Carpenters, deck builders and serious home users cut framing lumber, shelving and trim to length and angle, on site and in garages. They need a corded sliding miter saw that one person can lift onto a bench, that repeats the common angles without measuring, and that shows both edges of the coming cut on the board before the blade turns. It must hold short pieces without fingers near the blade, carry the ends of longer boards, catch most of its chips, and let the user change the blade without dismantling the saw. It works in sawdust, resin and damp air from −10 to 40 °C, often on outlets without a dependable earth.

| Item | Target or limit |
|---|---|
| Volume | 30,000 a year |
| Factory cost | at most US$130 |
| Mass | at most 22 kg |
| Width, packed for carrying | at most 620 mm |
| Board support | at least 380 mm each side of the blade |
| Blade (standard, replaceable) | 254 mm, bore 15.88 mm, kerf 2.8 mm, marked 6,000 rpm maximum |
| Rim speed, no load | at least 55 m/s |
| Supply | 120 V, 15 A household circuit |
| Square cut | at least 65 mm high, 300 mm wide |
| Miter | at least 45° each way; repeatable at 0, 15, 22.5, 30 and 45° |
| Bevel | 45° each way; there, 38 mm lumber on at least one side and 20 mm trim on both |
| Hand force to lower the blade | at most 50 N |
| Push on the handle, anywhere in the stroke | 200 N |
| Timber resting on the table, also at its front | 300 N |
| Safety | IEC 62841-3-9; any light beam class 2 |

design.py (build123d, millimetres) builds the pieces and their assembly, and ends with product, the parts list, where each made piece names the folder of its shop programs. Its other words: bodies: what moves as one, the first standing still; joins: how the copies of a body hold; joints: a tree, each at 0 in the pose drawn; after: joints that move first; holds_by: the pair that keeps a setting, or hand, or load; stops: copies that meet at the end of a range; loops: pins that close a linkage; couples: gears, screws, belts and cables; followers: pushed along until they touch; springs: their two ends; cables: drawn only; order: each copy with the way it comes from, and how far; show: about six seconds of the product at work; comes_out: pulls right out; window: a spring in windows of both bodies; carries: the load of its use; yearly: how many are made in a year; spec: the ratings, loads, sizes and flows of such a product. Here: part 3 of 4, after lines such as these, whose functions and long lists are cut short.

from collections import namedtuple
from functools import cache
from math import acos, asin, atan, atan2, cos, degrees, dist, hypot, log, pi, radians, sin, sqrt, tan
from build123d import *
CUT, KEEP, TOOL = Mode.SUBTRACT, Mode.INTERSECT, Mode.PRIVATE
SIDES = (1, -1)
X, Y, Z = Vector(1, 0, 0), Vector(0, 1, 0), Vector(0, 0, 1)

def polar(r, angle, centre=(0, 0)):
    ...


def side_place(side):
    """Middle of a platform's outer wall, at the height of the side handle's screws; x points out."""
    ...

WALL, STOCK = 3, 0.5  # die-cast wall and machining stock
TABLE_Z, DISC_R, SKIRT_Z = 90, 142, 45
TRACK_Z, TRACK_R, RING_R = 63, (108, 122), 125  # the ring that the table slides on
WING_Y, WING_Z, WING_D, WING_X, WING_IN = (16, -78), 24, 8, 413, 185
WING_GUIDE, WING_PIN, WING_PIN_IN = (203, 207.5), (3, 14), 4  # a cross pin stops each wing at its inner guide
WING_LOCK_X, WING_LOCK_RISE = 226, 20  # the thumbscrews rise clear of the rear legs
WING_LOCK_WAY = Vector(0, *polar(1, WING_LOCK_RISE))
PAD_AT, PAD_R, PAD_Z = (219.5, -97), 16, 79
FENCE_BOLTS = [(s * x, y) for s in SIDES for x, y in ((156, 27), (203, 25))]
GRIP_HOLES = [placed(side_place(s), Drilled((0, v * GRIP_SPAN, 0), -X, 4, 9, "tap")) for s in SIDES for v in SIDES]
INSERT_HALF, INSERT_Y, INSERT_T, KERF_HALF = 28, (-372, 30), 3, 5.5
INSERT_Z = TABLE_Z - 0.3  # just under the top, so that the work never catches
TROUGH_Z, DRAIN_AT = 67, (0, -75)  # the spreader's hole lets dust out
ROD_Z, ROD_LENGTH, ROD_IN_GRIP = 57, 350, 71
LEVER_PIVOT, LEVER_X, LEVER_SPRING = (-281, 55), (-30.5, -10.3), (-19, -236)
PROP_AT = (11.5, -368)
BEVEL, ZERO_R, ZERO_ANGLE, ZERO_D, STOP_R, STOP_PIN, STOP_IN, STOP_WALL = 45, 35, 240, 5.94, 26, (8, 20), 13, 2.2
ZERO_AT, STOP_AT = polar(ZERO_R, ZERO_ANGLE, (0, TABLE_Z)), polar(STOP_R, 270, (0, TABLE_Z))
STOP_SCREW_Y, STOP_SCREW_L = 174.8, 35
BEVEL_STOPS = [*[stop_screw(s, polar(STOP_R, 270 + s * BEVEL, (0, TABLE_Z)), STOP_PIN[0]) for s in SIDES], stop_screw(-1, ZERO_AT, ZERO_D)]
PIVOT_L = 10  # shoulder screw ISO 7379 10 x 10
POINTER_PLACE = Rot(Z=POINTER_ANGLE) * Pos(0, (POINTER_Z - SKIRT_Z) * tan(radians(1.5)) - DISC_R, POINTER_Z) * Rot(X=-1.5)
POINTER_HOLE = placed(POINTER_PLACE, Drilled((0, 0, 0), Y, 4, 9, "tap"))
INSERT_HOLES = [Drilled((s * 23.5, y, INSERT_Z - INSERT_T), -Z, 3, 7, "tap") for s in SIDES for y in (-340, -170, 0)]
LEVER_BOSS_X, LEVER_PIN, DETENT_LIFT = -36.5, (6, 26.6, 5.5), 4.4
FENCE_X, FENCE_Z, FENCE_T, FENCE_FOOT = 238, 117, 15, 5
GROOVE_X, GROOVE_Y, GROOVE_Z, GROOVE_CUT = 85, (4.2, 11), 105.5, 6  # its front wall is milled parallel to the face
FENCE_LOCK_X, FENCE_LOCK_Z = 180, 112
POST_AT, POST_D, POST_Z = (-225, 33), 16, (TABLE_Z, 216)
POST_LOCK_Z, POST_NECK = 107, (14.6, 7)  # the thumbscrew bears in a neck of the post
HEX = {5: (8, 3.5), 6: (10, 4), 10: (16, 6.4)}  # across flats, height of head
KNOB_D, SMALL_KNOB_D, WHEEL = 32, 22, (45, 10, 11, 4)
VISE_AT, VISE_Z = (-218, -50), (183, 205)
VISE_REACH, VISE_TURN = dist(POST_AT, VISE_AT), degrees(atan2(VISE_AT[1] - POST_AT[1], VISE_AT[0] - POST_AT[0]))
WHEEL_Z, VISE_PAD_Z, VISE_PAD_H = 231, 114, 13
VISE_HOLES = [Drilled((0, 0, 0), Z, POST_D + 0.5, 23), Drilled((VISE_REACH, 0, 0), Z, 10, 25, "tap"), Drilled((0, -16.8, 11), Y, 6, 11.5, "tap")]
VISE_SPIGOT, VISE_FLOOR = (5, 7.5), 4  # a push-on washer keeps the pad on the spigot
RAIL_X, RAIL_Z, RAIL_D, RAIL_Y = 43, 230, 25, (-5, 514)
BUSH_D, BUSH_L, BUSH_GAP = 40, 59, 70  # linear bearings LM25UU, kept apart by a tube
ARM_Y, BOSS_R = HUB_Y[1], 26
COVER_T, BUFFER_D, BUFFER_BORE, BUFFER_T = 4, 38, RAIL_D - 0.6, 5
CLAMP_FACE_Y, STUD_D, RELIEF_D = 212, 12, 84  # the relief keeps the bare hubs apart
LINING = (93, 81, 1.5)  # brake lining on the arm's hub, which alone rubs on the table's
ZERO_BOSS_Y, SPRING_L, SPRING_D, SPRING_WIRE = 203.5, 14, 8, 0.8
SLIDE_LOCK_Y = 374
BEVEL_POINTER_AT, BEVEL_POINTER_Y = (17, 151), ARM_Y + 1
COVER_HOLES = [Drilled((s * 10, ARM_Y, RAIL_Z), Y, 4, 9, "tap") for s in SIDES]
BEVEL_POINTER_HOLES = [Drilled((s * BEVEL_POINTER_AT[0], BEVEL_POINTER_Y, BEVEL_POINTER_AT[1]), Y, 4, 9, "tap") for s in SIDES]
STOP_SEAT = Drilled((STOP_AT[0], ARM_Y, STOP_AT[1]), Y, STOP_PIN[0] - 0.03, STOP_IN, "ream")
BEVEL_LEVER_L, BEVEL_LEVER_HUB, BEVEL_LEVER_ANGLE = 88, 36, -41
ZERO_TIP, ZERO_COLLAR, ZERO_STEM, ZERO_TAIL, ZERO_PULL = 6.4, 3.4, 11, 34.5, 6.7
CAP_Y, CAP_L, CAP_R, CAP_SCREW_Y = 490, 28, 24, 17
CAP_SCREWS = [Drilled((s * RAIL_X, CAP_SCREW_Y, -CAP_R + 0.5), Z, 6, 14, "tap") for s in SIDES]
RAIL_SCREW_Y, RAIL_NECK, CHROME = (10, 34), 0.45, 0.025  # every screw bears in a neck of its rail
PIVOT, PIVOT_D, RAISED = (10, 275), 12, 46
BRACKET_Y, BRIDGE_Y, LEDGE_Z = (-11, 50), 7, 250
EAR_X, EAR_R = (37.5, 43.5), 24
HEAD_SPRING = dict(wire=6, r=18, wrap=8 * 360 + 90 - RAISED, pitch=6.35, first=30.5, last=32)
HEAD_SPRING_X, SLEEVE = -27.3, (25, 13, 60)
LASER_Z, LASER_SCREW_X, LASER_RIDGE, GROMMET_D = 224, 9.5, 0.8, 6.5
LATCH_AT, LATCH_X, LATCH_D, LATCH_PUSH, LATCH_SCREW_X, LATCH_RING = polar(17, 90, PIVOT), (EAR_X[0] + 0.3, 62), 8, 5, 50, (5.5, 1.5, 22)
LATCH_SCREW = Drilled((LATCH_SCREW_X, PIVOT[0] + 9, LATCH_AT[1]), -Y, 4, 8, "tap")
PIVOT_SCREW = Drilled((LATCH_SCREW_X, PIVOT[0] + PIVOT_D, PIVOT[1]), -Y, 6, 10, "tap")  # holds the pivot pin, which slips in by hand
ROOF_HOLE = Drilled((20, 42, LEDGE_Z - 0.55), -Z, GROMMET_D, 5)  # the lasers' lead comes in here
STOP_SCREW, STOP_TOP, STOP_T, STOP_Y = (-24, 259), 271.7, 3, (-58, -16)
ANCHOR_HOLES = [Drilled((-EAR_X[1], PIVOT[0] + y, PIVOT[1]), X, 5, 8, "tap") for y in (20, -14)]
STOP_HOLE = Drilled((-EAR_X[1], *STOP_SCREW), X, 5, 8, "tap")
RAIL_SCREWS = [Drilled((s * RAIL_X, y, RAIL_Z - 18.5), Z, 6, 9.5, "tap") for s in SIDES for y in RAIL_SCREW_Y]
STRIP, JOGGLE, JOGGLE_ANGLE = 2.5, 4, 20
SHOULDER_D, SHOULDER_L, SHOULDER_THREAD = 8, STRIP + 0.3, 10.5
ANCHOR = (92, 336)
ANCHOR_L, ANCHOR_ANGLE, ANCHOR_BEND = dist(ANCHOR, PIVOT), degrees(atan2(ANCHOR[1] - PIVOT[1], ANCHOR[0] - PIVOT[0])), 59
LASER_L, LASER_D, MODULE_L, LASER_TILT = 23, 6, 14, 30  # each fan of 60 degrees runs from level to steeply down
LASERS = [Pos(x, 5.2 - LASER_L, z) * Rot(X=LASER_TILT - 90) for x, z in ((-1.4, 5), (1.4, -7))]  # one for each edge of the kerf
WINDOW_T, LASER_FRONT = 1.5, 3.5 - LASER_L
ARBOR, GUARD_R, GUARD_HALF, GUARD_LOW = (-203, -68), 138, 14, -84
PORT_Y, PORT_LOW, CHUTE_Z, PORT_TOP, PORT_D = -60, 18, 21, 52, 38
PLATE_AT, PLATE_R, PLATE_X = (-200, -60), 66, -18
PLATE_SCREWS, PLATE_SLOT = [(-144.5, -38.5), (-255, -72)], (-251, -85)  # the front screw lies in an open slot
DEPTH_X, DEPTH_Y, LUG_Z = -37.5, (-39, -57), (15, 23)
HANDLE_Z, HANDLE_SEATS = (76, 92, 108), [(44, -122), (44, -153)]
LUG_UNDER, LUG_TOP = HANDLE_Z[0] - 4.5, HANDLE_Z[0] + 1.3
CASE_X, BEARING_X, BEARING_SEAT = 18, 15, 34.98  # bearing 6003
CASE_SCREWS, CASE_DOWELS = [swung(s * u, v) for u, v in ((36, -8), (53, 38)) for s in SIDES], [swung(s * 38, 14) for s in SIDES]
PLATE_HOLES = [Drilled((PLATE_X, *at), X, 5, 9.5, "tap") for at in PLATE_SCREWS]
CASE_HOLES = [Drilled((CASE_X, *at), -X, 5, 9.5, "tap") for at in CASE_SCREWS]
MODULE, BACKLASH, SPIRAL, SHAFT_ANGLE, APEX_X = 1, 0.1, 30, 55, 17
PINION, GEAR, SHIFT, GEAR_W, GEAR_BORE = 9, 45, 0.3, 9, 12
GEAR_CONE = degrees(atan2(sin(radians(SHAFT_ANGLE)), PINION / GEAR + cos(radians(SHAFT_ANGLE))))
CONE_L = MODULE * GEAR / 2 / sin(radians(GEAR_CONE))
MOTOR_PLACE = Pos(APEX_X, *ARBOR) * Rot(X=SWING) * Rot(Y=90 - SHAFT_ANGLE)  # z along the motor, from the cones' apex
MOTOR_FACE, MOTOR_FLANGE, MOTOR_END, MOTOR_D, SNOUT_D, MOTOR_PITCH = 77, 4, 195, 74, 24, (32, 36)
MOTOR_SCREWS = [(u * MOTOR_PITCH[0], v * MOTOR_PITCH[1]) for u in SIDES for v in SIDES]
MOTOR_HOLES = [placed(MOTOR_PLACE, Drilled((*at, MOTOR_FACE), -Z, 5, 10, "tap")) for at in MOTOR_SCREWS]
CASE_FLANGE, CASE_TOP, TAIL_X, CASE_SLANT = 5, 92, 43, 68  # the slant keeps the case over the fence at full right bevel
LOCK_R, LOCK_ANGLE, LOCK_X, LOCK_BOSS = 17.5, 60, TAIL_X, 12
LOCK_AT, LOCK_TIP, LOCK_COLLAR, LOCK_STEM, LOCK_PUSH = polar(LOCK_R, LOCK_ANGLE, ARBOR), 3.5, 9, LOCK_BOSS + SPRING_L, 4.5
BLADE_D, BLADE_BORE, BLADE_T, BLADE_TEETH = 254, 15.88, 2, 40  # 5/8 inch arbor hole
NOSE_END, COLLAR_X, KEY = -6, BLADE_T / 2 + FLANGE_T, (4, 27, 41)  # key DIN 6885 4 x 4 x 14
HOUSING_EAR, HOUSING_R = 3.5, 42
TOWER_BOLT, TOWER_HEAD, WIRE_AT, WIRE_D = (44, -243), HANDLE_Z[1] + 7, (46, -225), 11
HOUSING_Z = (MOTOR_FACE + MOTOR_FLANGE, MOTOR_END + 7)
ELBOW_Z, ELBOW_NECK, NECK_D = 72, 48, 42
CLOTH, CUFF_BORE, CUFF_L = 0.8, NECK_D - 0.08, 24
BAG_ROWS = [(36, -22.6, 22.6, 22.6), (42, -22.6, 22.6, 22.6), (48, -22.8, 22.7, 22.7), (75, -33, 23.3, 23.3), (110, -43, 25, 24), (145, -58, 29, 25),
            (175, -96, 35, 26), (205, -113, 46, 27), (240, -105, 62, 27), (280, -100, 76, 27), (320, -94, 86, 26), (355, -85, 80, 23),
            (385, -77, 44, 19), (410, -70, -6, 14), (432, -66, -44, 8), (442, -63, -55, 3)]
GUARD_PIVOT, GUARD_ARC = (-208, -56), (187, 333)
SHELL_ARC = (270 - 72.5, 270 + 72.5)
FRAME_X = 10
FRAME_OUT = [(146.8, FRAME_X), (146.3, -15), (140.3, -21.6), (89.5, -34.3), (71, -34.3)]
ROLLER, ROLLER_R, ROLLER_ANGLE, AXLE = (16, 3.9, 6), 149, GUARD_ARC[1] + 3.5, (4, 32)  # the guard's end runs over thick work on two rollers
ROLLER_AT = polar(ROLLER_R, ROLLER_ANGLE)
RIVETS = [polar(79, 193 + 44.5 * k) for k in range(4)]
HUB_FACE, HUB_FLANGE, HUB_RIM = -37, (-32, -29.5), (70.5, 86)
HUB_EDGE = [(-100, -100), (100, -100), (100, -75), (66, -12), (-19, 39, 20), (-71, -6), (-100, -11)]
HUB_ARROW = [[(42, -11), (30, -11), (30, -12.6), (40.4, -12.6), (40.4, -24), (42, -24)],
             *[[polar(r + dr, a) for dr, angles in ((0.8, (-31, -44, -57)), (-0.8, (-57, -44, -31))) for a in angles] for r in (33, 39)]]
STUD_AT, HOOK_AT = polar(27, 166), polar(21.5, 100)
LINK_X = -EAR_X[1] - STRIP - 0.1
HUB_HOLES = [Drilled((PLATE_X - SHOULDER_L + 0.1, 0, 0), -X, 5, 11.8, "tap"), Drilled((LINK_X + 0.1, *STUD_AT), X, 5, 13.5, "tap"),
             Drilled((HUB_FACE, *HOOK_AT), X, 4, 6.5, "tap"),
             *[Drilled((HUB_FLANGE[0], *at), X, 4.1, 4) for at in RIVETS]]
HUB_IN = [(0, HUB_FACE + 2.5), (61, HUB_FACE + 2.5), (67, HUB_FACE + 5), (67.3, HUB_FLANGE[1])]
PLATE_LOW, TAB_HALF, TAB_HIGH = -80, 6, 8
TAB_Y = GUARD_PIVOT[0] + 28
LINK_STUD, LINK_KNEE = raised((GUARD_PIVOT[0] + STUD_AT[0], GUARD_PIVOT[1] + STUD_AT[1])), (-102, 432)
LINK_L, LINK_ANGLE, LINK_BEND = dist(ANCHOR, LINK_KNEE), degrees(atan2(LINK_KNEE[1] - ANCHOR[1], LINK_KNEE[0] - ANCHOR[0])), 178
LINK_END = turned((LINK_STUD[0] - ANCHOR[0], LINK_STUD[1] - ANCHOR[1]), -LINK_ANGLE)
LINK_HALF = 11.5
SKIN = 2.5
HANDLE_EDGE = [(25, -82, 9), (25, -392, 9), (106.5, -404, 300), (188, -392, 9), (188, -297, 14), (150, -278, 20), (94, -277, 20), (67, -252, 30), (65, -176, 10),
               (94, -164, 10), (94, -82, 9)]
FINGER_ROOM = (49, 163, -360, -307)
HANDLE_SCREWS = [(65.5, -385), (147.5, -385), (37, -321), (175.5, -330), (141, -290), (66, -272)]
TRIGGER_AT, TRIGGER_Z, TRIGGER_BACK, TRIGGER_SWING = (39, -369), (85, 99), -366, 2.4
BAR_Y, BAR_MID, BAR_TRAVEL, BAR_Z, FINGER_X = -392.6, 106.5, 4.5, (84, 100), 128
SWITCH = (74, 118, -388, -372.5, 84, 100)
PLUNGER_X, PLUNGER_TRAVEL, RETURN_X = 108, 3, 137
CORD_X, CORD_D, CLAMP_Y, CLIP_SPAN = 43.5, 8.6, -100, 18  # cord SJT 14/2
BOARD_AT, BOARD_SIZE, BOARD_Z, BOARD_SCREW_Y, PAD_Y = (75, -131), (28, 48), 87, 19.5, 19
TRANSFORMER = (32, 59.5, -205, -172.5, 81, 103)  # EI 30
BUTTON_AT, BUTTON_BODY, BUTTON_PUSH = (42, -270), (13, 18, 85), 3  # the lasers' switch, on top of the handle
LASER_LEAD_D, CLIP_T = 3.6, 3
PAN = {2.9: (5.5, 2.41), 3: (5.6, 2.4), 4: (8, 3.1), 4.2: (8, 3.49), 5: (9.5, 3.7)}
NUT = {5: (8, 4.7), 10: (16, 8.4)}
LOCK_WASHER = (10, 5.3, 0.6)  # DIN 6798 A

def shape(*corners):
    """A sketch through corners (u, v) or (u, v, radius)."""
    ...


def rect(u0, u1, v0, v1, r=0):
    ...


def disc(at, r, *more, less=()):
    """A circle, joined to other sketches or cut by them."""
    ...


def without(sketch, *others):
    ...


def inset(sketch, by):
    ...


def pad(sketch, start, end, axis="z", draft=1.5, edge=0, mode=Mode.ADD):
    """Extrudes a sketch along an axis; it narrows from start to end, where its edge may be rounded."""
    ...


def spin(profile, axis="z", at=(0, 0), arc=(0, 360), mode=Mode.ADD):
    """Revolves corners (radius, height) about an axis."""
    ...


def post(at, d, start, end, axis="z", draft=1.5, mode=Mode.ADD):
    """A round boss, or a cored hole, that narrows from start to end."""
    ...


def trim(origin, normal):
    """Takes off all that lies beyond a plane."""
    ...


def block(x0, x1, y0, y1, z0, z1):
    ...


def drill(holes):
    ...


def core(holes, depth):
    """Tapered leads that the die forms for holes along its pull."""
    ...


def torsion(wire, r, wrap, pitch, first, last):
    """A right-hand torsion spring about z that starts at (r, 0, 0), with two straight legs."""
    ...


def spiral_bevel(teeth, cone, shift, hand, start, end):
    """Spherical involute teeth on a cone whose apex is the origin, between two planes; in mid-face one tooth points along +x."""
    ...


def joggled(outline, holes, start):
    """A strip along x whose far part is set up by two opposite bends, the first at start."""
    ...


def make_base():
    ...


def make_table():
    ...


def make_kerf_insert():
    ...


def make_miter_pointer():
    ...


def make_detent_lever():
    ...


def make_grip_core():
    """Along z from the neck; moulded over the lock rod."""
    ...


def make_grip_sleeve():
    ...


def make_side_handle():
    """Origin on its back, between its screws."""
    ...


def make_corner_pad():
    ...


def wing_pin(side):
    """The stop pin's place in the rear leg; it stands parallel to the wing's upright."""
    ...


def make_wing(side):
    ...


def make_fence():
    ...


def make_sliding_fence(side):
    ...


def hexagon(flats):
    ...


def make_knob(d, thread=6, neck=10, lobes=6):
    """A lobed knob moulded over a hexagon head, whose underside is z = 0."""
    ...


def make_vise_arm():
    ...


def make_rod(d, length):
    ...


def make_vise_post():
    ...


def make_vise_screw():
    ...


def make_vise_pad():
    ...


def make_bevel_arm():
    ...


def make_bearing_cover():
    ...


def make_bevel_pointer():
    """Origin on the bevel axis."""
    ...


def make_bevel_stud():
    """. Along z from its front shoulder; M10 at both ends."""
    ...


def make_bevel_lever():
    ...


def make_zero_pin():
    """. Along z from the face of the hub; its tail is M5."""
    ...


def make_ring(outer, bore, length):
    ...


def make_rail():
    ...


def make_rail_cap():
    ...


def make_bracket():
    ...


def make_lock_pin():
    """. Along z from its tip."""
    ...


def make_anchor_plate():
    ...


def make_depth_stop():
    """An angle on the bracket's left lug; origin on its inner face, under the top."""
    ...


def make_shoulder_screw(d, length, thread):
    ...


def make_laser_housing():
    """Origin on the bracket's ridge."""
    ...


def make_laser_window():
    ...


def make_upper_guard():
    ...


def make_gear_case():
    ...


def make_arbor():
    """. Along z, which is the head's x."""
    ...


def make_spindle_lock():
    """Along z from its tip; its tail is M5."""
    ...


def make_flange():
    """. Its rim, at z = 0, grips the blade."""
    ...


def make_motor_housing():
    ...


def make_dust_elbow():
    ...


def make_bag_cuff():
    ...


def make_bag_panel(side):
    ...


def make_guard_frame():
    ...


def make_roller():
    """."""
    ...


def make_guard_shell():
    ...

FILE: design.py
@cache
def cast_guard_hub():
    inner, (r, rim) = HUB_HOLES[0].at[0], HUB_RIM
    with BuildPart() as hub:
        spin([*HUB_IN, (rim, HUB_FLANGE[1]), (rim, HUB_FLANGE[0]), (r + 0.2, HUB_FLANGE[0]), (r, HUB_FACE + 2.8), (r - 8.5, HUB_FACE), (0, HUB_FACE)], "x")
        pad(shape(*HUB_EDGE), -24, -44, "x", 1, mode=KEEP)
        post(STUD_AT, 13, HUB_FACE + 1, LINK_X + 0.1, "x")
        spin([(4.6, HUB_FACE + 1), (6.6, HUB_FACE + 1), (6.5, HUB_FACE), (5.8, HUB_FACE - 1.2), (5, HUB_FACE - 1.2)], "x", HOOK_AT)
        spin([(0, HUB_FACE + 1), (8, HUB_FACE + 1), (6.5, HUB_FACE), (1.5, HUB_FACE - 2), (0, HUB_FACE - 2)], "x", (28, 0))
        for bar in HUB_ARROW:
            pad(shape(*bar), HUB_FACE + 0.5, HUB_FACE - 0.6, "x", 10)
        # flat for the gate and bosses inside
        trim((0, 0, 0.2 - rim), -Z)
        post(HOOK_AT, 9, HUB_FACE + 1, HUB_FACE + 4.6, "x")
        post((0, 0), 27, HUB_FACE + 1, inner, "x")
        spin([(5.6, HUB_FACE + 3), (10, HUB_FACE + 3), (10.6, inner), (5, inner)], "x", mode=CUT)
        core(HUB_HOLES[:1], 12)
        core(HUB_HOLES[1:2], 9)
    return hub.part


def make_guard_hub():
    with BuildPart() as hub:
        add(cast_guard_hub())
        drill(HUB_HOLES)
    return hub.part


def make_mounting_plate():
    """Carries the lower guard's pivot; the tab holds its spring. With its screws slack it swings up about the rear one, off the blade bolt."""
    x0, x1, z = PLATE_X, PLATE_X - STRIP, PLATE_LOW
    with BuildSketch() as slot:
        SlotArc(Edge.make_line(PLATE_SCREWS[1], PLATE_SLOT), 5.5)
    with BuildPart() as plate:
        pad(disc(PLATE_AT, PLATE_R + 1, less=[rect(-300, -100, -150, z)]), x0, x1, "x", 0)
        pad(shape((x0, z), (x0, z - 2 * STRIP, 2 * STRIP), (x1 - TAB_HIGH, z - 2 * STRIP), (x1 - TAB_HIGH, z - STRIP), (x1, z - STRIP, STRIP - 0.01), (x1, z)),
            TAB_Y - TAB_HALF, TAB_Y + TAB_HALF, "y", 0)
        for at, d in [(GUARD_PIVOT, SHOULDER_D + 0.15), (PLATE_SCREWS[0], 5.5)]:
            post(at, d, x0, x1, "x", 0, CUT)
        pad(slot.sketch, x0, x1, "x", 0, mode=CUT)
    return plate.part

def link_blank(stretch=0):
    """The link along x from its anchor; the slot lets the work or a hand lift the guard."""
    knee, end = (LINK_L + stretch, 0), (LINK_END[0] + stretch, LINK_END[1])
    way = degrees(atan2(end[1], end[0] - knee[0]))
    corner, tip, reach = LINK_HALF / cos(radians(way / 2)), polar(LINK_HALF, way, end), dist(knee, end)
    edge = [(-LINK_HALF, -LINK_HALF, 11), (*polar(corner, way / 2 - 90, knee), 35), (*polar(LINK_HALF, way - 90, tip), 11),
            (*polar(LINK_HALF, way + 90, tip), 11), (*polar(corner, way / 2 + 90, knee), 14), (-LINK_HALF, LINK_HALF, 11)]
    return edge, (polar(2 - reach, way, end), end)


def make_link():
    edge, (a, b) = link_blank()
    with BuildSketch() as blank:
        add(shape(*edge))
        SlotArc(Edge.make_line(a, b), SHOULDER_D + 0.2, mode=CUT)
    return joggled(blank.sketch, [((0, 0), SHOULDER_D + 0.2)], LINK_BEND)


# ---------------------------------------------------------------- handle
def handle_openings(side):
    """Gaps in a shell for the trigger, the buttons and the cord, and one that grips the lasers' lead."""
    mid = HANDLE_Z[1]
    gaps = [(rect(FINGER_ROOM[0] + 0.5, FINGER_ROOM[1] - 0.5, -363.5, -350), 7.3), (rect(20, 60, -402, -379.5), 8.3), (rect(153, 193, -402, -379.5), 8.3),
            (rect(BOARD_AT[0] - LASER_LEAD_D / 2, BOARD_AT[0] + LASER_LEAD_D / 2, -88, -78), 0.38 * LASER_LEAD_D)]
    sleeve = post((CORD_X, mid), 12, -78, -88, "y", 0, TOOL) & block(0, 99, 0, -99, mid - side, mid + side * 9)
    hole = post(*((BUTTON_AT, 9.5) if side > 0 else (WIRE_AT, WIRE_D)), HANDLE_Z[1 + side], HANDLE_Z[1 + side] - side * SKIN, mode=TOOL)
    return [*[pad(gap, mid - side, mid + side * high, mode=TOOL) for gap, high in gaps], sleeve, hole]


def make_handle_shell(side):
    """The lower (-1) or upper (1) shell."""
    mid, half = HANDLE_Z[1], HANDLE_Z[2] - HANDLE_Z[1]
    floor, x0, x1, y0, y1 = mid + side * (half - SKIN + 0.5), *SWITCH[:4]
    edge = lambda wall: without(inset(shape(*HANDLE_EDGE), wall) if wall else shape(*HANDLE_EDGE),
                                rect(*[v + s * wall for v, s in zip(FINGER_ROOM, (-1, 1, -1, 1))], 6 + wall))
    rib = lambda box, top: pad(rect(*box), floor, top, draft=0.6)
    with BuildPart() as hollow:
        pad(edge(SKIN), mid, mid + side * (half - SKIN), draft=2, edge=4)
        pad(rect(FINGER_X - 1.1, FINGER_X + 1.1, BAR_Y - 12, BAR_Y - 1.7), floor, mid, draft=0.6, mode=CUT)  # backs the lock-off bar's tooth
    with BuildPart() as shell:
        pad(edge(0), mid, mid + side * half, draft=2, edge=6.5)
        add(hollow.part, mode=CUT)
        for at in HANDLE_SCREWS + HANDLE_SEATS:
            post(at, 9.5 if side > 0 or at in HANDLE_SEATS else 13, floor, mid + (side < 0 and at in HANDLE_SCREWS) * -9, draft=1)
            if side > 0:
                post(at, 3.5, mid, floor - 0.5, draft=0.6, mode=CUT)
            else:
                post(at, 9, mid - 10, mid, draft=1)
                post(at, 4.8, mid, mid - half, draft=0.6, mode=CUT)
                if at in HANDLE_SCREWS:
                    post(at, 8.8, mid - half, mid - half + 4, mode=CUT)
        post(TOWER_BOLT, 14.5, floor, mid, draft=1)  # a bolt draws both shells onto the motor's housing
        post(TOWER_BOLT, 5.9, mid, mid + side * half, draft=0.6, mode=CUT)
        if side > 0:
            post(TOWER_BOLT, 10.4, mid + half, TOWER_HEAD, draft=1, mode=CUT)
        rib((56, 58, BOARD_AT[1] - 24, BOARD_AT[1] + 23), mid)  # keeps the mains wires from the board
        for x in (x0 + 8, x1 - 8):
            rib((x - 1, x + 1, y0 - 1, y1 + 1), mid + side * 8.05)
        rib((TRANSFORMER[0], TRANSFORMER[1], TRANSFORMER[2] + 15, TRANSFORMER[3] - 15.5), mid + side * 11.05)
        if side > 0:
            post(TRIGGER_AT, 9, floor, TRIGGER_Z[1] + 0.2)
            post(TRIGGER_AT, 4.5, TRIGGER_Z[1], floor - 0.5, mode=CUT)
            rib((BAR_MID - 12, BAR_MID + 12, BAR_Y - 1, BAR_Y + 1), BAR_Z[1] + 0.2)
            for x, y in ((BAR_MID, BAR_Y), (RETURN_X, TRIGGER_BACK - 10)):
                rib((x - 1, x + 1, y - 3, y + 3), mid + SPRING_D / 2 + 0.3)
        else:
            post(TRIGGER_AT, 4.6, floor, TRIGGER_Z[1] + 3, draft=0.6)
            rib((TRIGGER_AT[0] - 5, TRIGGER_AT[0] + 5, TRIGGER_AT[1] - 0.9, TRIGGER_AT[1] + 0.9), TRIGGER_Z[0] - 0.2)
            rib((BAR_MID - 14, BAR_MID + 14, BAR_Y - 4, y0 - 0.05), mid + 4)
            pad(rect(80, 130, BAR_Y - 1.75, BAR_Y + 1.75), mid + 5, floor + 1.2, draft=0.6, mode=CUT)
            pad(rect(BAR_MID - SPRING_L / 2 - 0.05, BAR_MID + SPRING_L / 2 + 0.05, BAR_Y - 4.5, y0), mid + 5, mid - SPRING_D / 2 - 0.2, draft=0.6, mode=CUT)
            for s in SIDES:
                rib((BAR_MID + 12 * s - 1, BAR_MID + 12 * s + 1, BAR_Y - 2.5, BAR_Y + 2.5), BAR_Z[0] - 0.1)
            for box in ((x0 - 2.3, x0 - 0.1, y0 + 4, y1 + 2.3), (x1 + 0.1, x1 + 2.3, y0 + 4, y1), (x0 - 1.5, x0 + 11, y1 + 0.1, y1 + 2.3)):
                rib(box, mid - 2)
            rib((RETURN_X - 6.5, RETURN_X + 6.5, TRIGGER_BACK - SPRING_L - 2.4, TRIGGER_BACK - 6), mid + 4)
            pad(rect(RETURN_X - 4.3, RETURN_X + 4.3, TRIGGER_BACK - SPRING_L - 0.1, TRIGGER_BACK), mid + 5, floor + 0.5, draft=0.6, mode=CUT)
            rib((RETURN_X - 1, RETURN_X + 1, TRIGGER_BACK - SPRING_L - 1, TRIGGER_BACK - 6), mid - SPRING_D / 2 - 0.2)
            for y in (TRANSFORMER[2] - 2.3, TRANSFORMER[3] + 0.1):
                rib((TRANSFORMER[0], TRANSFORMER[1], y, y + 2.2), mid - 3)
            for x in (TRANSFORMER[0] - 2.1, TRANSFORMER[1] + 0.1):
                rib((x, x + 2, TRANSFORMER[2] + 8, TRANSFORMER[3] - 8), mid - 5)
            (x, y), (_, long, low) = BUTTON_AT, BUTTON_BODY
            rib((x - 1, x + 1, y - long / 2 - 1, y + long / 2 + 1), low - 0.05)
            for s in SIDES:
                rib((x - 4, x + 4, y + s * (long / 2 + 0.1), y + s * (long / 2 + 2.2)), mid - 4)
            rib((CORD_X - 3.4, CORD_X + 3.4, CLAMP_Y - 1.2, CLAMP_Y + 1.2), mid - 0.75 * CORD_D)
            for s in SIDES:
                for at, top, d in (((CORD_X + s * CLIP_SPAN / 2, CLAMP_Y), mid, 3.5), ((BOARD_AT[0], BOARD_AT[1] + s * BOARD_SCREW_Y), BOARD_Z, 2.4)):
                    post(at, d + 4.5, floor, top, draft=1)
                    post(at, d, top, floor + 0.3, draft=0.6, mode=CUT)
        add(handle_openings(side), mode=CUT)
    return shell.part


def make_trigger():
    x, y = TRIGGER_AT
    face, back, (z0, z1) = FINGER_ROOM[2] + 14, TRIGGER_BACK, TRIGGER_Z
    with BuildPart() as trigger:
        pad(shape((x, back + 2.5), (50.5, back + 2.5), (51, face, 2), (146, face, 8), (155, face + 8, 2), (161, face + 8, 2), (161, back + 3.4),
                  (168, back + 3.4), (168, back), (x, back - 0.01)), z0, z1, draft=0.6)
        pad(shape((53.5, back + 2.3), (53.5, face - 2.3), (148, face - 2.3), (158.5, face + 4), (158.5, back + 2.3)), z0, z1 - 2.3, draft=0.6, mode=CUT)
        pad(rect(FINGER_X - 1.6, FINGER_X + 1.6, BAR_Y + 8, back + 1), z0, z1, draft=0.6)
        post(TRIGGER_AT, 11, z0, z1, draft=0.6)
        post(TRIGGER_AT, 4.8, z0, z1, draft=0.6, mode=CUT)
    return trigger.part


def make_lock_off_bar():
    """Both corner buttons on one bar, whose tooth blocks the trigger until either is pressed."""
    z0, z1 = BAR_Z
    with BuildPart() as bar:
        pad(rect(50, 163, BAR_Y - 1.5, BAR_Y + 1.5), z0, z1, draft=0.6)
        pad(rect(FINGER_X - 1.6, FINGER_X + 1.6, BAR_Y, BAR_Y + 7.7), z0, z1, draft=0.6)
        for s in SIDES:
            button = shape(*[(BAR_MID + s * c[0], *c[1:]) for c in ((51.5, -380), (81.5, -380), (81.5, -392.5, 6), (51.5, -396.5))])
            pad(button, z0, z1, draft=0.6)
            pad(inset(button, 2.2), z0, z1 - 2.2, draft=0.6, mode=CUT)
        pad(rect(BAR_MID - SPRING_L / 2 - 0.15, BAR_MID + SPRING_L / 2 + 0.15, BAR_Y - 3, BAR_Y + 3), z1, HANDLE_Z[1] - SPRING_D / 2 - 0.2, draft=0.6, mode=CUT)
    return bar.part


def make_cord_clamp():
    with BuildPart() as clamp:
        pad(rect(-CLIP_SPAN / 2 - 4.5, CLIP_SPAN / 2 + 4.5, -4.5, 4.5, 4), 0, CLIP_T)
        for s in SIDES:
            post((s * CLIP_SPAN / 2, 0), 4.5, 0, CLIP_T, draft=0, mode=CUT)
    return clamp.part


def make_board():
    """The lasers' rectifier and regulator."""
    with BuildPart() as board:
        pad(rect(-BOARD_SIZE[0] / 2, BOARD_SIZE[0] / 2, -BOARD_SIZE[1] / 2, BOARD_SIZE[1] / 2), 0, 1.6, draft=0)
        for s in SIDES:
            post((0, s * BOARD_SCREW_Y), 3.2, 0, 1.6, draft=0, mode=CUT)
    return board.part


# ---------------------------------------------------------------- bought parts
def make_pan_screw(d, length):
    across, high = PAN[d]
    with BuildPart() as screw:
        spin([(0, high), (0.3 * across, high), (across / 2, 0.45 * high), (across / 2, 0), (d / 2, 0), (d / 2, -length), (0, -length)])
        add([Rot(Z=a) * block(-0.5 * d, 0.5 * d, -0.45, 0.45, 0.45 * high, high) for a in (0, 90)], mode=CUT)
    return screw.part


def make_socket_screw(d, length, across, high, flats):
    with BuildPart() as screw:
        post((0, 0), d, 0, -length, draft=0)
        if high > 0:
            post((0, 0), across, 0, high, draft=0)
        elif high < 0:
            spin([(0, 0), (across / 2, 0), (d / 2, high), (0, high)])
        pad(hexagon(flats), max(high, 0), max(high, 0) - d / 2, draft=0, mode=CUT)
    return screw.part


def make_hex_bolt(d, length):
    with BuildPart() as bolt:
        post((0, 0), d, 0, -length, draft=0)
        pad(hexagon(HEX[d][0]), 0, HEX[d][1], draft=0)
    return bolt.part


def make_blade_bolt():
    with BuildPart() as bolt:
        spin([(0, 1.5), (11, 1.5), (11, 0), (4, 0), (4, -14), (0, -14)])
        pad(hexagon(13), 1.5, 6.5, draft=0)
    return bolt.part


def make_nut(d, collar=0):
    with BuildPart() as nut:
        pad(hexagon(NUT[d][0]), 0, NUT[d][1], draft=0)
        if collar:
            post((0, 0), 0.9 * NUT[d][0], NUT[d][1], NUT[d][1] + collar)
        post((0, 0), d, 0, 20, draft=0, mode=CUT)
    return nut.part


def make_dome_nut():
    with BuildPart() as nut:
        pad(hexagon(NUT[5][0]), 0, 4, draft=0)
        spin([(0, 4), (3.8, 4), (3.8, 10, 3.7), (0, 10)])
        post((0, 0), 5, 0, 6, draft=0, mode=CUT)
    return nut.part


def make_knurled_nut():
    with BuildPart() as nut:
        spin([(2.5, 0), (5, 0), (5, 6.5), (10, 6.5), (10, 11.5), (2.5, 11.5)])
    return nut.part


def make_table_pivot():
    with BuildPart() as screw:
        spin([(0, 7), (8, 7), (8, 0), (4.98, 0), (4.98, -PIVOT_L), (4, -PIVOT_L), (4, -PIVOT_L - 13), (0, -PIVOT_L - 13)])
        pad(hexagon(5), 7, 3.5, draft=0, mode=CUT)
    return screw.part


def make_rivet(grip):
    with BuildPart() as rivet:
        spin([(0, 2.4), (2, 1.9), (3.5, 0), (2, 0), (2, -grip), (3.5, -grip), (2, -grip - 1.9), (0, -grip - 2.4)])
    return rivet.part


def make_o_ring(bore, cord):
    return Solid.make_torus((bore + cord) / 2, cord / 2)


def make_key():
    with BuildPart() as key:
        with BuildSketch(Plane.YZ):
            SlotOverall(KEY[2] - KEY[1], KEY[0], rotation=90)
        extrude(amount=KEY[0])
    return key.part


def make_blade():
    r, step = BLADE_D / 2, 360 / BLADE_TEETH
    with BuildPart() as blade:
        pad(shape(*[polar(r - drop, step * (k + share)) for k in range(BLADE_TEETH) for drop, share in ((11, 0.1), (4, 0.35), (0, 0.98), (9, 0.92))]),
            -BLADE_T / 2, BLADE_T / 2, draft=0)
        post((0, 0), BLADE_BORE, -BLADE_T, BLADE_T, draft=0, mode=CUT)
    return blade.part


def make_motor():
    with BuildPart() as motor:
        spin([(5.05, 38), (SNOUT_D / 2, 38), (SNOUT_D / 2, MOTOR_FACE), (MOTOR_D / 2, MOTOR_FACE), (MOTOR_D / 2, MOTOR_END - 30), (26, MOTOR_END - 24),
              (26, MOTOR_END), (0, MOTOR_END), (0, MOTOR_END - 32), (5.05, MOTOR_END - 32)])
        pad(disc((0, 0), HOUSING_R, rect(-38.5, 38.5, -42.5, 42.5, 6), less=[disc((0, 0), 8)]), MOTOR_FACE, HOUSING_Z[0], draft=0)
        for at in MOTOR_SCREWS:
            post(at, 5.5, MOTOR_FACE, HOUSING_Z[0], draft=0, mode=CUT)
    return motor.part


def make_armature():
    with BuildPart() as armature:
        add(spiral_bevel(PINION, SHAFT_ANGLE - GEAR_CONE, SHIFT, -1, CONE_L - GEAR_W - 0.5, CONE_L + 2))
        spin([(0, CONE_L + 2), (3.5, CONE_L + 2), (5, CONE_L + 4), (5, MOTOR_END - 32.1), (0, MOTOR_END - 32.1)])
    return armature.part


def make_gear():
    """. Along z from the apex of its cone."""
    toe, heel = (length * cos(radians(GEAR_CONE)) for length in (CONE_L - GEAR_W, CONE_L))
    front, back = BEARING_X + 10 - APEX_X, TAIL_X - 1 - APEX_X
    with BuildPart() as gear:
        add(spiral_bevel(GEAR, GEAR_CONE, -SHIFT, 1, toe, heel))
        post((0, 0), 22, front, toe, draft=0)
        with BuildSketch(Plane.XY.offset(heel)):
            Circle(LOCK_R + 2)
            with PolarLocations(LOCK_R + 2, 2, LOCK_ANGLE):
                SlotCenterToCenter(4, 6.2, mode=CUT)
        extrude(amount=back - heel)
        post((0, 0), GEAR_BORE, front, back, draft=0, mode=CUT)
        add(block(0, GEAR_BORE / 2 + 1.8, -KEY[0] / 2, KEY[0] / 2, front, back), mode=CUT)
    return gear.part


def make_switch():
    with BuildPart() as switch:
        add(block(*SWITCH))
        post((PLUNGER_X, HANDLE_Z[1]), 6.1, SWITCH[3], SWITCH[3] - 6 - PLUNGER_TRAVEL, "y", 0, CUT)
    return switch.part


def make_laser_switch():
    (wide, long, low), top = BUTTON_BODY, HANDLE_Z[2]
    with BuildPart() as switch:
        pad(rect(-wide / 2, wide / 2, -long / 2, long / 2), low, top - SKIN - 0.05, draft=0)
        post((0, 0), 9, top - SKIN - 1, top + 1, draft=0)
        post((0, 0), 6.6, top + 1, top - 5 - BUTTON_PUSH, draft=0, mode=CUT)
    return switch.part


def make_cord_sleeve():
    with BuildPart() as sleeve:
        spin([(CORD_D / 2, -5.2), (8, -5.2), (8, -2.6), (6, -2.6), (6, 0.05), (8, 0.05), (5.5, 30), (CORD_D / 2, 30)])
    return sleeve.part


def make_zip():
    """Along the bag's lower seam; its pull lies forward from the lowest point."""
    seam = [row[:2] for row in BAG_ROWS[7:-3]]
    y, z = seam[0]
    with BuildPart() as fastener:
        pad(shape(*seam, *[(u, v - 1.2) for u, v in seam[::-1]]), -3, 3, "x", 0)
        add(block(-4, 4, y, y + 10, z - 0.1, z - 3.5))
        pad(rect(-3.5, 3.5, y - 22, y + 2, 2), z - 4.5, z - 3.2, draft=0)
        post((0, y - 17), 3.5, z - 5, z, draft=0, mode=CUT)
    return fastener.part


def make_grommet():
    """Guards the lasers' leads in the bracket."""
    r = GROMMET_D / 2
    with BuildPart() as grommet:
        spin([(2, -1.2), (r + 1, -1.2), (r + 1, 0), (r, 0), (r, WALL), (r + 1, WALL), (r + 1, WALL + 1.2), (2, WALL + 1.2)])
    return grommet.part


def make_plug():
    with BuildPart() as plug:
        pad(rect(-12, 12, -8, 8, 4), 0, 30, draft=4)
        add([block(s * 6.35 - 0.75, s * 6.35 + 0.75, -3.2, 3.2, 0, -16) for s in SIDES])  # NEMA 1-15
    return plug.part


# ---------------------------------------------------------------- assembly
HEAD = Pos(0, *PIVOT) * Rot(X=-RAISED)
GUARD = HEAD * Pos(0, *GUARD_PIVOT)
UP, FORWARD, MOTOR_WAY = (Rot(X=-RAISED) * Pos(Z)).position, (Rot(X=-RAISED) * Pos(-Y)).position, (HEAD * MOTOR_PLACE).z_axis.direction
VISE, LASER_BOX = Pos(*POST_AT, VISE_Z[0]) * Rot(Z=VISE_TURN), Pos(0, BRIDGE_Y - LASER_RIDGE, LASER_Z)


def facing(at, way, x=None):
    """A place whose z points that way."""
    return Plane(Vector(at), x_dir=x, z_dir=way).location


def seat(hole, grip):
    """Where the head of a screw sits that goes into a hole through so much."""
    return facing(Vector(hole.at) - Vector(hole.along) * grip, -Vector(hole.along))


def spot(*point, place=HEAD):
    return (place * Pos(*point)).position


def spindle(x):
    return HEAD * facing((x, *ARBOR), X, Y)


VISE_BOLT, SHORT, LONG, DEPTH_BOLT = 20, 30, 50, 60
WING_KNOBS = [facing(Vector(s * WING_LOCK_X, WING_Y[0], WING_Z) + (WING_D / 2 + LONG) * WING_LOCK_WAY, WING_LOCK_WAY) for s in SIDES]
FENCE_KNOBS = [facing((s * FENCE_LOCK_X, GROOVE_Y[1] - 2.5 + SHORT, FENCE_LOCK_Z), Y) for s in SIDES]
POST_KNOB = facing((POST_AT[0], POST_AT[1] + POST_NECK[0] / 2 + SHORT, POST_LOCK_Z), Y)
VISE_KNOB = VISE * facing((0, -POST_D / 2 - VISE_BOLT, VISE_HOLES[2].at[2]), -Y)
SLIDE_KNOB = facing((RAIL_X + RAIL_D / 2 + SHORT, SLIDE_LOCK_Y, RAIL_Z), X)
PROP_KNOB = facing((*PROP_AT, HEX[6][1] + 2.5), -Z)
DEPTH_KNOB = HEAD * Pos(DEPTH_X, DEPTH_Y[1], DEPTH_BOLT + 2)
ROD_TIP = -(RING_R - 0.5 * (ROD_Z - 4 - 44) / 18)
GRIP = facing((0, ROD_TIP - ROD_LENGTH + ROD_IN_GRIP, ROD_Z), -Y)
BAG = HEAD * Pos(0, PORT_Y, ELBOW_Z) * Rot(X=RAISED)
GUARD_SPRING = dict(wire=1.4, r=15.5, wrap=5 * 360 + 122.3, pitch=1.72, first=46, last=17)

GUARD_SPRING_PLACE = GUARD * facing((-22.4, 0, 0), -X, (0, *polar(1, -105.7)))
HEAD_SPRING_PLACE = facing((HEAD_SPRING_X, *PIVOT), X, Y)
STUD_X = LINK_X + 0.1 - SHOULDER_L
PLUG_AT = (150, 215, 8)

if __name__ == "__main__":
    knob, short_bolt, long_bolt = make_knob(KNOB_D), make_hex_bolt(6, SHORT), make_hex_bolt(6, LONG)
    m4, m5, spring, rail = make_pan_screw(4, 10), make_pan_screw(5, 10), make_ring(SPRING_D, SPRING_D - 2 * SPRING_WIRE, SPRING_L), make_rail()
    side_handle, corner_pad = make_side_handle(), make_corner_pad()
    buffer, bush = make_ring(BUFFER_D, BUFFER_BORE, BUFFER_T), make_ring(BUSH_D, RAIL_D + 0.01, BUSH_L)
    flange, shoulder_screw = make_flange(), make_shoulder_screw(SHOULDER_D, SHOULDER_L, SHOULDER_THREAD)
    cap_screw, set_screw, flat_screw = make_socket_screw(6, 16, 10, 6, 5), make_socket_screw(6, 6, 6, 0, 3), make_socket_screw(3, 8, 6.72, -1.86, 2)
    short_tapping, tapping, m5_long = make_pan_screw(2.9, 9.5), make_pan_screw(4.2, 13), make_pan_screw(5, 16)
    mount_screw, dowel, rivet, laser = make_pan_screw(4.2, 32), make_rod(4, 10), make_rivet(HUB_FLANGE[1] - FRAME_OUT[-1][1]), make_rod(LASER_D, MODULE_L)
    m5_nut, roller = make_nut(5), make_roller()
    assembly = Compound(children=[
        make_base(),  # Base-1
        *[side_place(s) * side_handle for s in SIDES],  # Side handle
        *[Pos(s * PAD_AT[0], PAD_AT[1], PAD_Z) * corner_pad for s in SIDES],  # Corner pad
        make_wing(1),  # Right wing-1
        make_wing(-1),  # Left wing-1
        *[wing_pin(s) * make_ring(WING_PIN[0], 1.8, WING_PIN[1]) for s in SIDES],  # Wing pin
        make_fence(),  # Fence-1
        make_sliding_fence(1),  # Right sliding fence-1
        make_sliding_fence(-1),  # Left sliding fence-1
        *[Pos(*at, TABLE_Z + FENCE_FOOT) * cap_screw for at in FENCE_BOLTS],  # Cap screw
        *[place * knob for place in (*WING_KNOBS, PROP_KNOB, *FENCE_KNOBS, POST_KNOB, SLIDE_KNOB, VISE_KNOB)],  # Knob
        *[place * long_bolt for place in (*WING_KNOBS, PROP_KNOB)],  # Long knob bolt
        *[place * short_bolt for place in (*FENCE_KNOBS, POST_KNOB, SLIDE_KNOB)],  # Knob bolt
        VISE_KNOB * make_hex_bolt(6, VISE_BOLT),  # Vise bolt-1
        Pos(*POST_AT, POST_Z[0]) * make_vise_post(),  # Vise post-1
        VISE * make_vise_arm(),  # Vise arm-1
        Pos(*VISE_AT, WHEEL_Z) * make_vise_screw(),  # Vise screw-1
        Pos(*VISE_AT, WHEEL_Z) * make_knob(*WHEEL),  # Handwheel-1
        Pos(*VISE_AT, VISE_PAD_Z) * make_vise_pad(),  # Vise pad-1
        Pos(*VISE_AT, VISE_PAD_Z + VISE_PAD_H - VISE_FLOOR - 0.2) * make_ring(11.5, VISE_SPIGOT[0] - 0.08, -1.3),  # Pad clip-1
        make_table(),  # Table-1
        Pos(Z=TRACK_Z + PIVOT_L) * make_table_pivot(),  # Table pivot-1
        Pos(Z=INSERT_Z) * make_kerf_insert(),  # Kerf insert-1
        *[seat(hole, INSERT_T) * flat_screw for hole in INSERT_HOLES],  # Insert screw
        POINTER_PLACE * make_miter_pointer(),  # Miter pointer-1
        make_detent_lever(),  # Detent lever-1
        facing((LEVER_BOSS_X - 0.3, *LEVER_PIVOT), -X) * make_shoulder_screw(*LEVER_PIN),  # Lever pin-1
        facing((0, ROD_TIP, ROD_Z), Y) * make_rod(8, -ROD_LENGTH),  # Lock rod-1
        GRIP * make_grip_core(),  # Grip core-1
        GRIP * make_grip_sleeve(),  # Grip sleeve-1
        facing((0, ARM_Y, TABLE_Z), Y) * make_bevel_stud(),  # Bevel stud-1
        facing((0, ARM_Y - 7, TABLE_Z), -Y) * make_nut(10, 3),  # Stud nut-1
        *[seat(hole, STOP_SCREW_L - way) * make_socket_screw(5, STOP_SCREW_L, 5, 0, 2.5) for hole, way in BEVEL_STOPS],  # Stop screw
        *[seat(hole, 0) * m5_nut for hole, _ in BEVEL_STOPS],  # Stop nut
        seat(STOP_SEAT, -STOP_IN) * make_rod(*STOP_PIN),  # Bevel stop-1
        make_bevel_arm(),  # Bevel arm-1
        facing((0, ARM_Y, TABLE_Z), Y) * make_ring(*LINING),  # Bevel lining-1
        facing((0, CLAMP_FACE_Y, TABLE_Z), Y) * make_ring(20, 10.5, 2),  # Lever washer-1
        Pos(0, CLAMP_FACE_Y + 2, TABLE_Z) * Rot(Y=BEVEL_LEVER_ANGLE) * facing((0, 0, 0), Y, -X) * make_bevel_lever(),  # Bevel lever-1
        facing((ZERO_AT[0], ARM_Y, ZERO_AT[1]), Y) * make_zero_pin(),  # Zero pin-1
        facing((ZERO_AT[0], ZERO_BOSS_Y, ZERO_AT[1]), Y) * make_knurled_nut(),  # Zero pin nut-1
        Pos(0, BEVEL_POINTER_Y, TABLE_Z) * make_bevel_pointer(),  # Bevel pointer-1
        *[facing((s * RAIL_X, ARM_Y + k * (BUSH_L + BUSH_GAP), RAIL_Z), Y) * bush for s in SIDES for k in range(2)],  # Linear bearing
        *[facing((s * RAIL_X, ARM_Y + BUSH_L, RAIL_Z), Y) * make_ring(BUSH_D - 0.2, 35, BUSH_GAP) for s in SIDES],  # Bearing spacer
        Pos(0, ARM_Y, RAIL_Z) * make_bearing_cover(),  # Bearing cover-1
        *[facing((s * RAIL_X, RAIL_Y[0], RAIL_Z), Y) * rail for s in SIDES],  # Rail
        *[facing((s * RAIL_X, y, RAIL_Z), Y) * buffer for y in (BRACKET_Y[1], CAP_Y - BUFFER_T) for s in SIDES],  # Buffer
        Pos(0, CAP_Y, RAIL_Z) * make_rail_cap(),  # Rail cap-1
        *[facing((h.at[0], CAP_Y + h.at[1], RAIL_Z - RAIL_D / 2 + RAIL_NECK - 16), -Z) * cap_screw for h in CAP_SCREWS],  # Cap screw
        make_bracket(),  # Pivot bracket-1
        *[facing((*hole.at[:2], RAIL_Z - RAIL_D / 2 + RAIL_NECK - 6), -Z) * set_screw for hole in RAIL_SCREWS],  # Rail screw
        facing((-EAR_X[1], *PIVOT), -X, (0, *polar(1, ANCHOR_ANGLE))) * make_anchor_plate(),  # Anchor plate-1
        Pos(-EAR_X[1], 0, STOP_TOP) * make_depth_stop(),  # Depth stop-1
        *[place * make_grommet() for place in (facing((0, BRIDGE_Y, LASER_Z), Y), facing(ROOF_HOLE.at, -Z))],  # Grommet
        LASER_BOX * make_laser_housing(),  # Laser housing-1
        LASER_BOX * facing((0, WINDOW_T - LASER_L, 0), -Y, X) * make_laser_window(),  # Laser window-1
        *[LASER_BOX * place * laser for place in LASERS],  # Laser
        *[LASER_BOX * facing((s * LASER_SCREW_X, 0, 0), Y) * make_ring(4, 3, -6) for s in SIDES],  # Laser insert
        *[facing((s * LASER_SCREW_X, BRIDGE_Y + WALL, LASER_Z), Y) * make_ring(7, 3.2, 0.5) for s in SIDES],  # Laser washer
        *[facing((s * LASER_SCREW_X, BRIDGE_Y + WALL + 0.5, LASER_Z), Y) * make_pan_screw(3, 10) for s in SIDES],  # Laser adjusting screw
        facing((-43, *PIVOT), X) * make_rod(PIVOT_D, 100),  # Pivot pin-1
        seat(PIVOT_SCREW, 0) * set_screw,  # Pivot screw-1
        facing((LATCH_X[0], *LATCH_AT), X) * make_lock_pin(),  # Lock pin-1
        facing((LATCH_X[0] + LATCH_RING[2], *LATCH_AT), X) * make_o_ring(*LATCH_RING[:2]),  # Lock pin ring-1
        seat(LATCH_SCREW, 0.35) * make_socket_screw(4, 6, 4, 0, 2),  # Lock pin screw-1
        facing((-SLEEVE[2] / 2, *PIVOT), X) * make_ring(*SLEEVE),  # Spring sleeve-1
        HEAD_SPRING_PLACE * torsion(**HEAD_SPRING),  # Head spring-1
        HEAD * make_upper_guard(),  # Upper guard-1
        HEAD * Pos(DEPTH_X, DEPTH_Y[0], 34) * make_pan_screw(5, 35),  # Depth screw-1
        HEAD * Pos(DEPTH_X, DEPTH_Y[0], LUG_Z[1]) * m5_nut,  # Depth nut-1
        DEPTH_KNOB * make_hex_bolt(6, DEPTH_BOLT),  # Trench screw-1
        DEPTH_KNOB * make_knob(SMALL_KNOB_D),  # Trench knob-1
        HEAD * Pos(DEPTH_X, DEPTH_Y[1], LUG_Z[1]) * make_ring(20, 6, 5),  # Trench nut-1
        spindle(0) * make_arbor(),  # Arbor-1
        spindle(BEARING_X) * make_ring(35, 22.8, 10),  # Main bearing outer ring-1
        spindle(BEARING_X) * make_ring(22.8, 17, 10),  # Main bearing inner ring-1
        spindle(TAIL_X) * make_ring(22, 12.5, 7),  # Tail bearing outer ring-1
        spindle(TAIL_X) * make_ring(12.5, 8, 7),  # Tail bearing inner ring-1
        spindle(sum(KEY[1:]) / 2) * Pos(X=GEAR_BORE / 2 - 2.5) * make_key(),  # Key-1
        spindle(APEX_X) * make_gear(),  # Gear-1
        *[spindle(s * BLADE_T / 2) * Rot(X=90 - 90 * s) * flange for s in SIDES],  # Flange
        spindle(0) * make_blade(),  # Blade-1
        spindle(-COLLAR_X) * Rot(X=180) * make_blade_bolt(),  # Blade bolt-1
        HEAD * make_gear_case(),  # Gear case-1
        HEAD * facing((LOCK_X, *LOCK_AT), X) * make_spindle_lock(),  # Spindle lock-1
        HEAD * facing((LOCK_X + LOCK_STEM, *LOCK_AT), X) * make_dome_nut(),  # Lock button-1
        *[HEAD * facing((CASE_X - 6, *at), X) * dowel for at in CASE_DOWELS],  # Dowel
        HEAD * MOTOR_PLACE * make_motor(),  # Motor-1
        HEAD * MOTOR_PLACE * make_armature(),  # Armature-1
        HEAD * MOTOR_PLACE * make_motor_housing(),  # Motor housing-1
        *[HEAD * seat(hole, MOTOR_FLANGE + HOUSING_EAR) * m5_long for hole in MOTOR_HOLES],  # Motor screw
        HEAD * Pos(0, PORT_Y, ELBOW_Z) * make_dust_elbow(),  # Dust elbow-1
        BAG * facing((0, 0, 0), X, Y) * make_bag_panel(1),  # Right bag panel-1
        BAG * facing((0, 0, 0), -X, Y) * make_bag_panel(-1),  # Left bag panel-1
        BAG * facing((0, ELBOW_NECK - CUFF_L, 0), Y) * make_bag_cuff(),  # Bag cuff-1
        BAG * facing((0, ELBOW_NECK - CUFF_L + 2, 0), Y) * make_ring(CUFF_BORE + 4 * CLOTH, CUFF_BORE + 2 * CLOTH, 8),  # Bag clip-1
        BAG * make_zip(),  # Zip-1
        HEAD * make_mounting_plate(),  # Mounting plate-1
        GUARD * make_guard_hub(),  # Guard hub-1
        GUARD * make_guard_frame(),  # Guard frame-1
        GUARD * Rot(X=GUARD_ARC[1] - SHELL_ARC[1]) * make_guard_shell(),  # Guard shell-1
        *[GUARD * facing((FRAME_OUT[-1][1], *at), -X) * rivet for at in RIVETS],  # Rivet
        GUARD * facing((-AXLE[1] / 2, *ROLLER_AT), X) * make_rod(*AXLE),  # Roller axle-1
        *[GUARD * facing((s * (FRAME_X + 0.3), *ROLLER_AT), s * X) * roller for s in SIDES],  # Roller
        GUARD_SPRING_PLACE * torsion(**GUARD_SPRING),  # Guard spring-1
        GUARD * seat(HUB_HOLES[2], 0) * make_pan_screw(4, 12),  # Spring screw-1
        facing((LINK_X - STRIP - JOGGLE, *ANCHOR), X, (0, *polar(1, LINK_ANGLE))) * make_link(),  # Link-1
        GUARD * seat(HUB_HOLES[0], SHOULDER_L) * shoulder_screw,  # Shoulder screw-1
        facing((STUD_X, *LINK_STUD), -X) * shoulder_screw,  # Shoulder screw-2
        facing((STUD_X - JOGGLE, *ANCHOR), -X) * shoulder_screw,  # Shoulder screw-3
        facing((-EAR_X[1] - JOGGLE, *ANCHOR), X) * make_nut(5, 1.5),  # Anchor nut-1
        HEAD * make_handle_shell(-1),  # Lower handle-1
        HEAD * make_handle_shell(1),  # Upper handle-1
        HEAD * make_trigger(),  # Trigger-1

        HEAD * make_lock_off_bar(),  # Lock-off bar-1
        HEAD * make_switch(),  # Switch-1

        HEAD * facing((PLUNGER_X, TRIGGER_BACK - 0.07, HANDLE_Z[1]), -Y) * make_rod(6, 12.4),  # Switch plunger-1
        HEAD * Pos(*BUTTON_AT) * make_laser_switch(),  # Laser switch-1
        HEAD * Pos(*BUTTON_AT, HANDLE_Z[2] - 5) * make_rod(6.5, 11),  # Laser button-1
        HEAD * block(*TRANSFORMER),  # Transformer-1
        HEAD * Pos(*BOARD_AT, BOARD_Z) * make_board(),  # Laser board-1
        HEAD * Pos(CORD_X, CLAMP_Y, HANDLE_Z[1]) * make_cord_clamp(),  # Cord clamp-1
        HEAD * facing((CORD_X, HANDLE_EDGE[0][1], HANDLE_Z[1]), Y) * make_cord_sleeve(),  # Cord sleeve-1
        facing(PLUG_AT, -X, Y) * make_plug(),  # Plug-1
        Pos(*LEVER_SPRING, TROUGH_Z - WALL - SPRING_L) * spring,  # Spring-1
        facing((ZERO_AT[0], ARM_Y + ZERO_COLLAR, ZERO_AT[1]), Y) * spring,  # Spring-2
        HEAD * facing((RETURN_X, TRIGGER_BACK, HANDLE_Z[1]), -Y) * spring,  # Spring-3
        HEAD * facing((BAR_MID - SPRING_L / 2, BAR_Y, HANDLE_Z[1]), X) * spring,  # Spring-4
        HEAD * facing((LOCK_X + LOCK_BOSS, *LOCK_AT), X) * spring,  # Spring-5
        *[seat(hole, 3) * m4 for hole in GRIP_HOLES],  # Small screw
        *[seat(hole, 2.5) * m4 for hole in (POINTER_HOLE, *BEVEL_POINTER_HOLES)],  # Small screw
        *[seat(hole, COVER_T) * m4 for hole in COVER_HOLES],  # Small screw
        *[seat(hole, STRIP) * m5 for hole in ANCHOR_HOLES],  # Thread lock screw
        seat(STOP_HOLE, STOP_T) * m5,  # Thread lock screw-3
        *[HEAD * seat(hole, STRIP) * make_ring(*LOCK_WASHER) for hole in PLATE_HOLES],  # Plate washer
        *[HEAD * seat(hole, STRIP + LOCK_WASHER[2]) * m5 for hole in PLATE_HOLES],  # Plate screw
        *[HEAD * seat(hole, CASE_FLANGE) * make_pan_screw(5, 12) for hole in CASE_HOLES],  # Case screw
        *[facing((s * PAD_AT[0], PAD_AT[1], PAD_Z - WALL), -Z) * short_tapping for s in SIDES],  # Short tapping screw
        *[HEAD * Pos(BOARD_AT[0], BOARD_AT[1] + s * BOARD_SCREW_Y, BOARD_Z + 1.6) * short_tapping for s in SIDES],  # Short tapping screw
        *[HEAD * Pos(CORD_X + s * CLIP_SPAN / 2, CLAMP_Y, HANDLE_Z[1] + CLIP_T) * tapping for s in SIDES],  # Tapping screw
        *[HEAD * facing((*at, HANDLE_Z[0] + 4), -Z) * make_pan_screw(4.2, 22) for at in HANDLE_SCREWS],  # Handle screw
        *[HEAD * facing((*at, LUG_UNDER), -Z) * mount_screw for at in HANDLE_SEATS],  # Mount screw
        HEAD * Pos(*TOWER_BOLT, TOWER_HEAD) * make_pan_screw(5, 35),  # Tower bolt-1
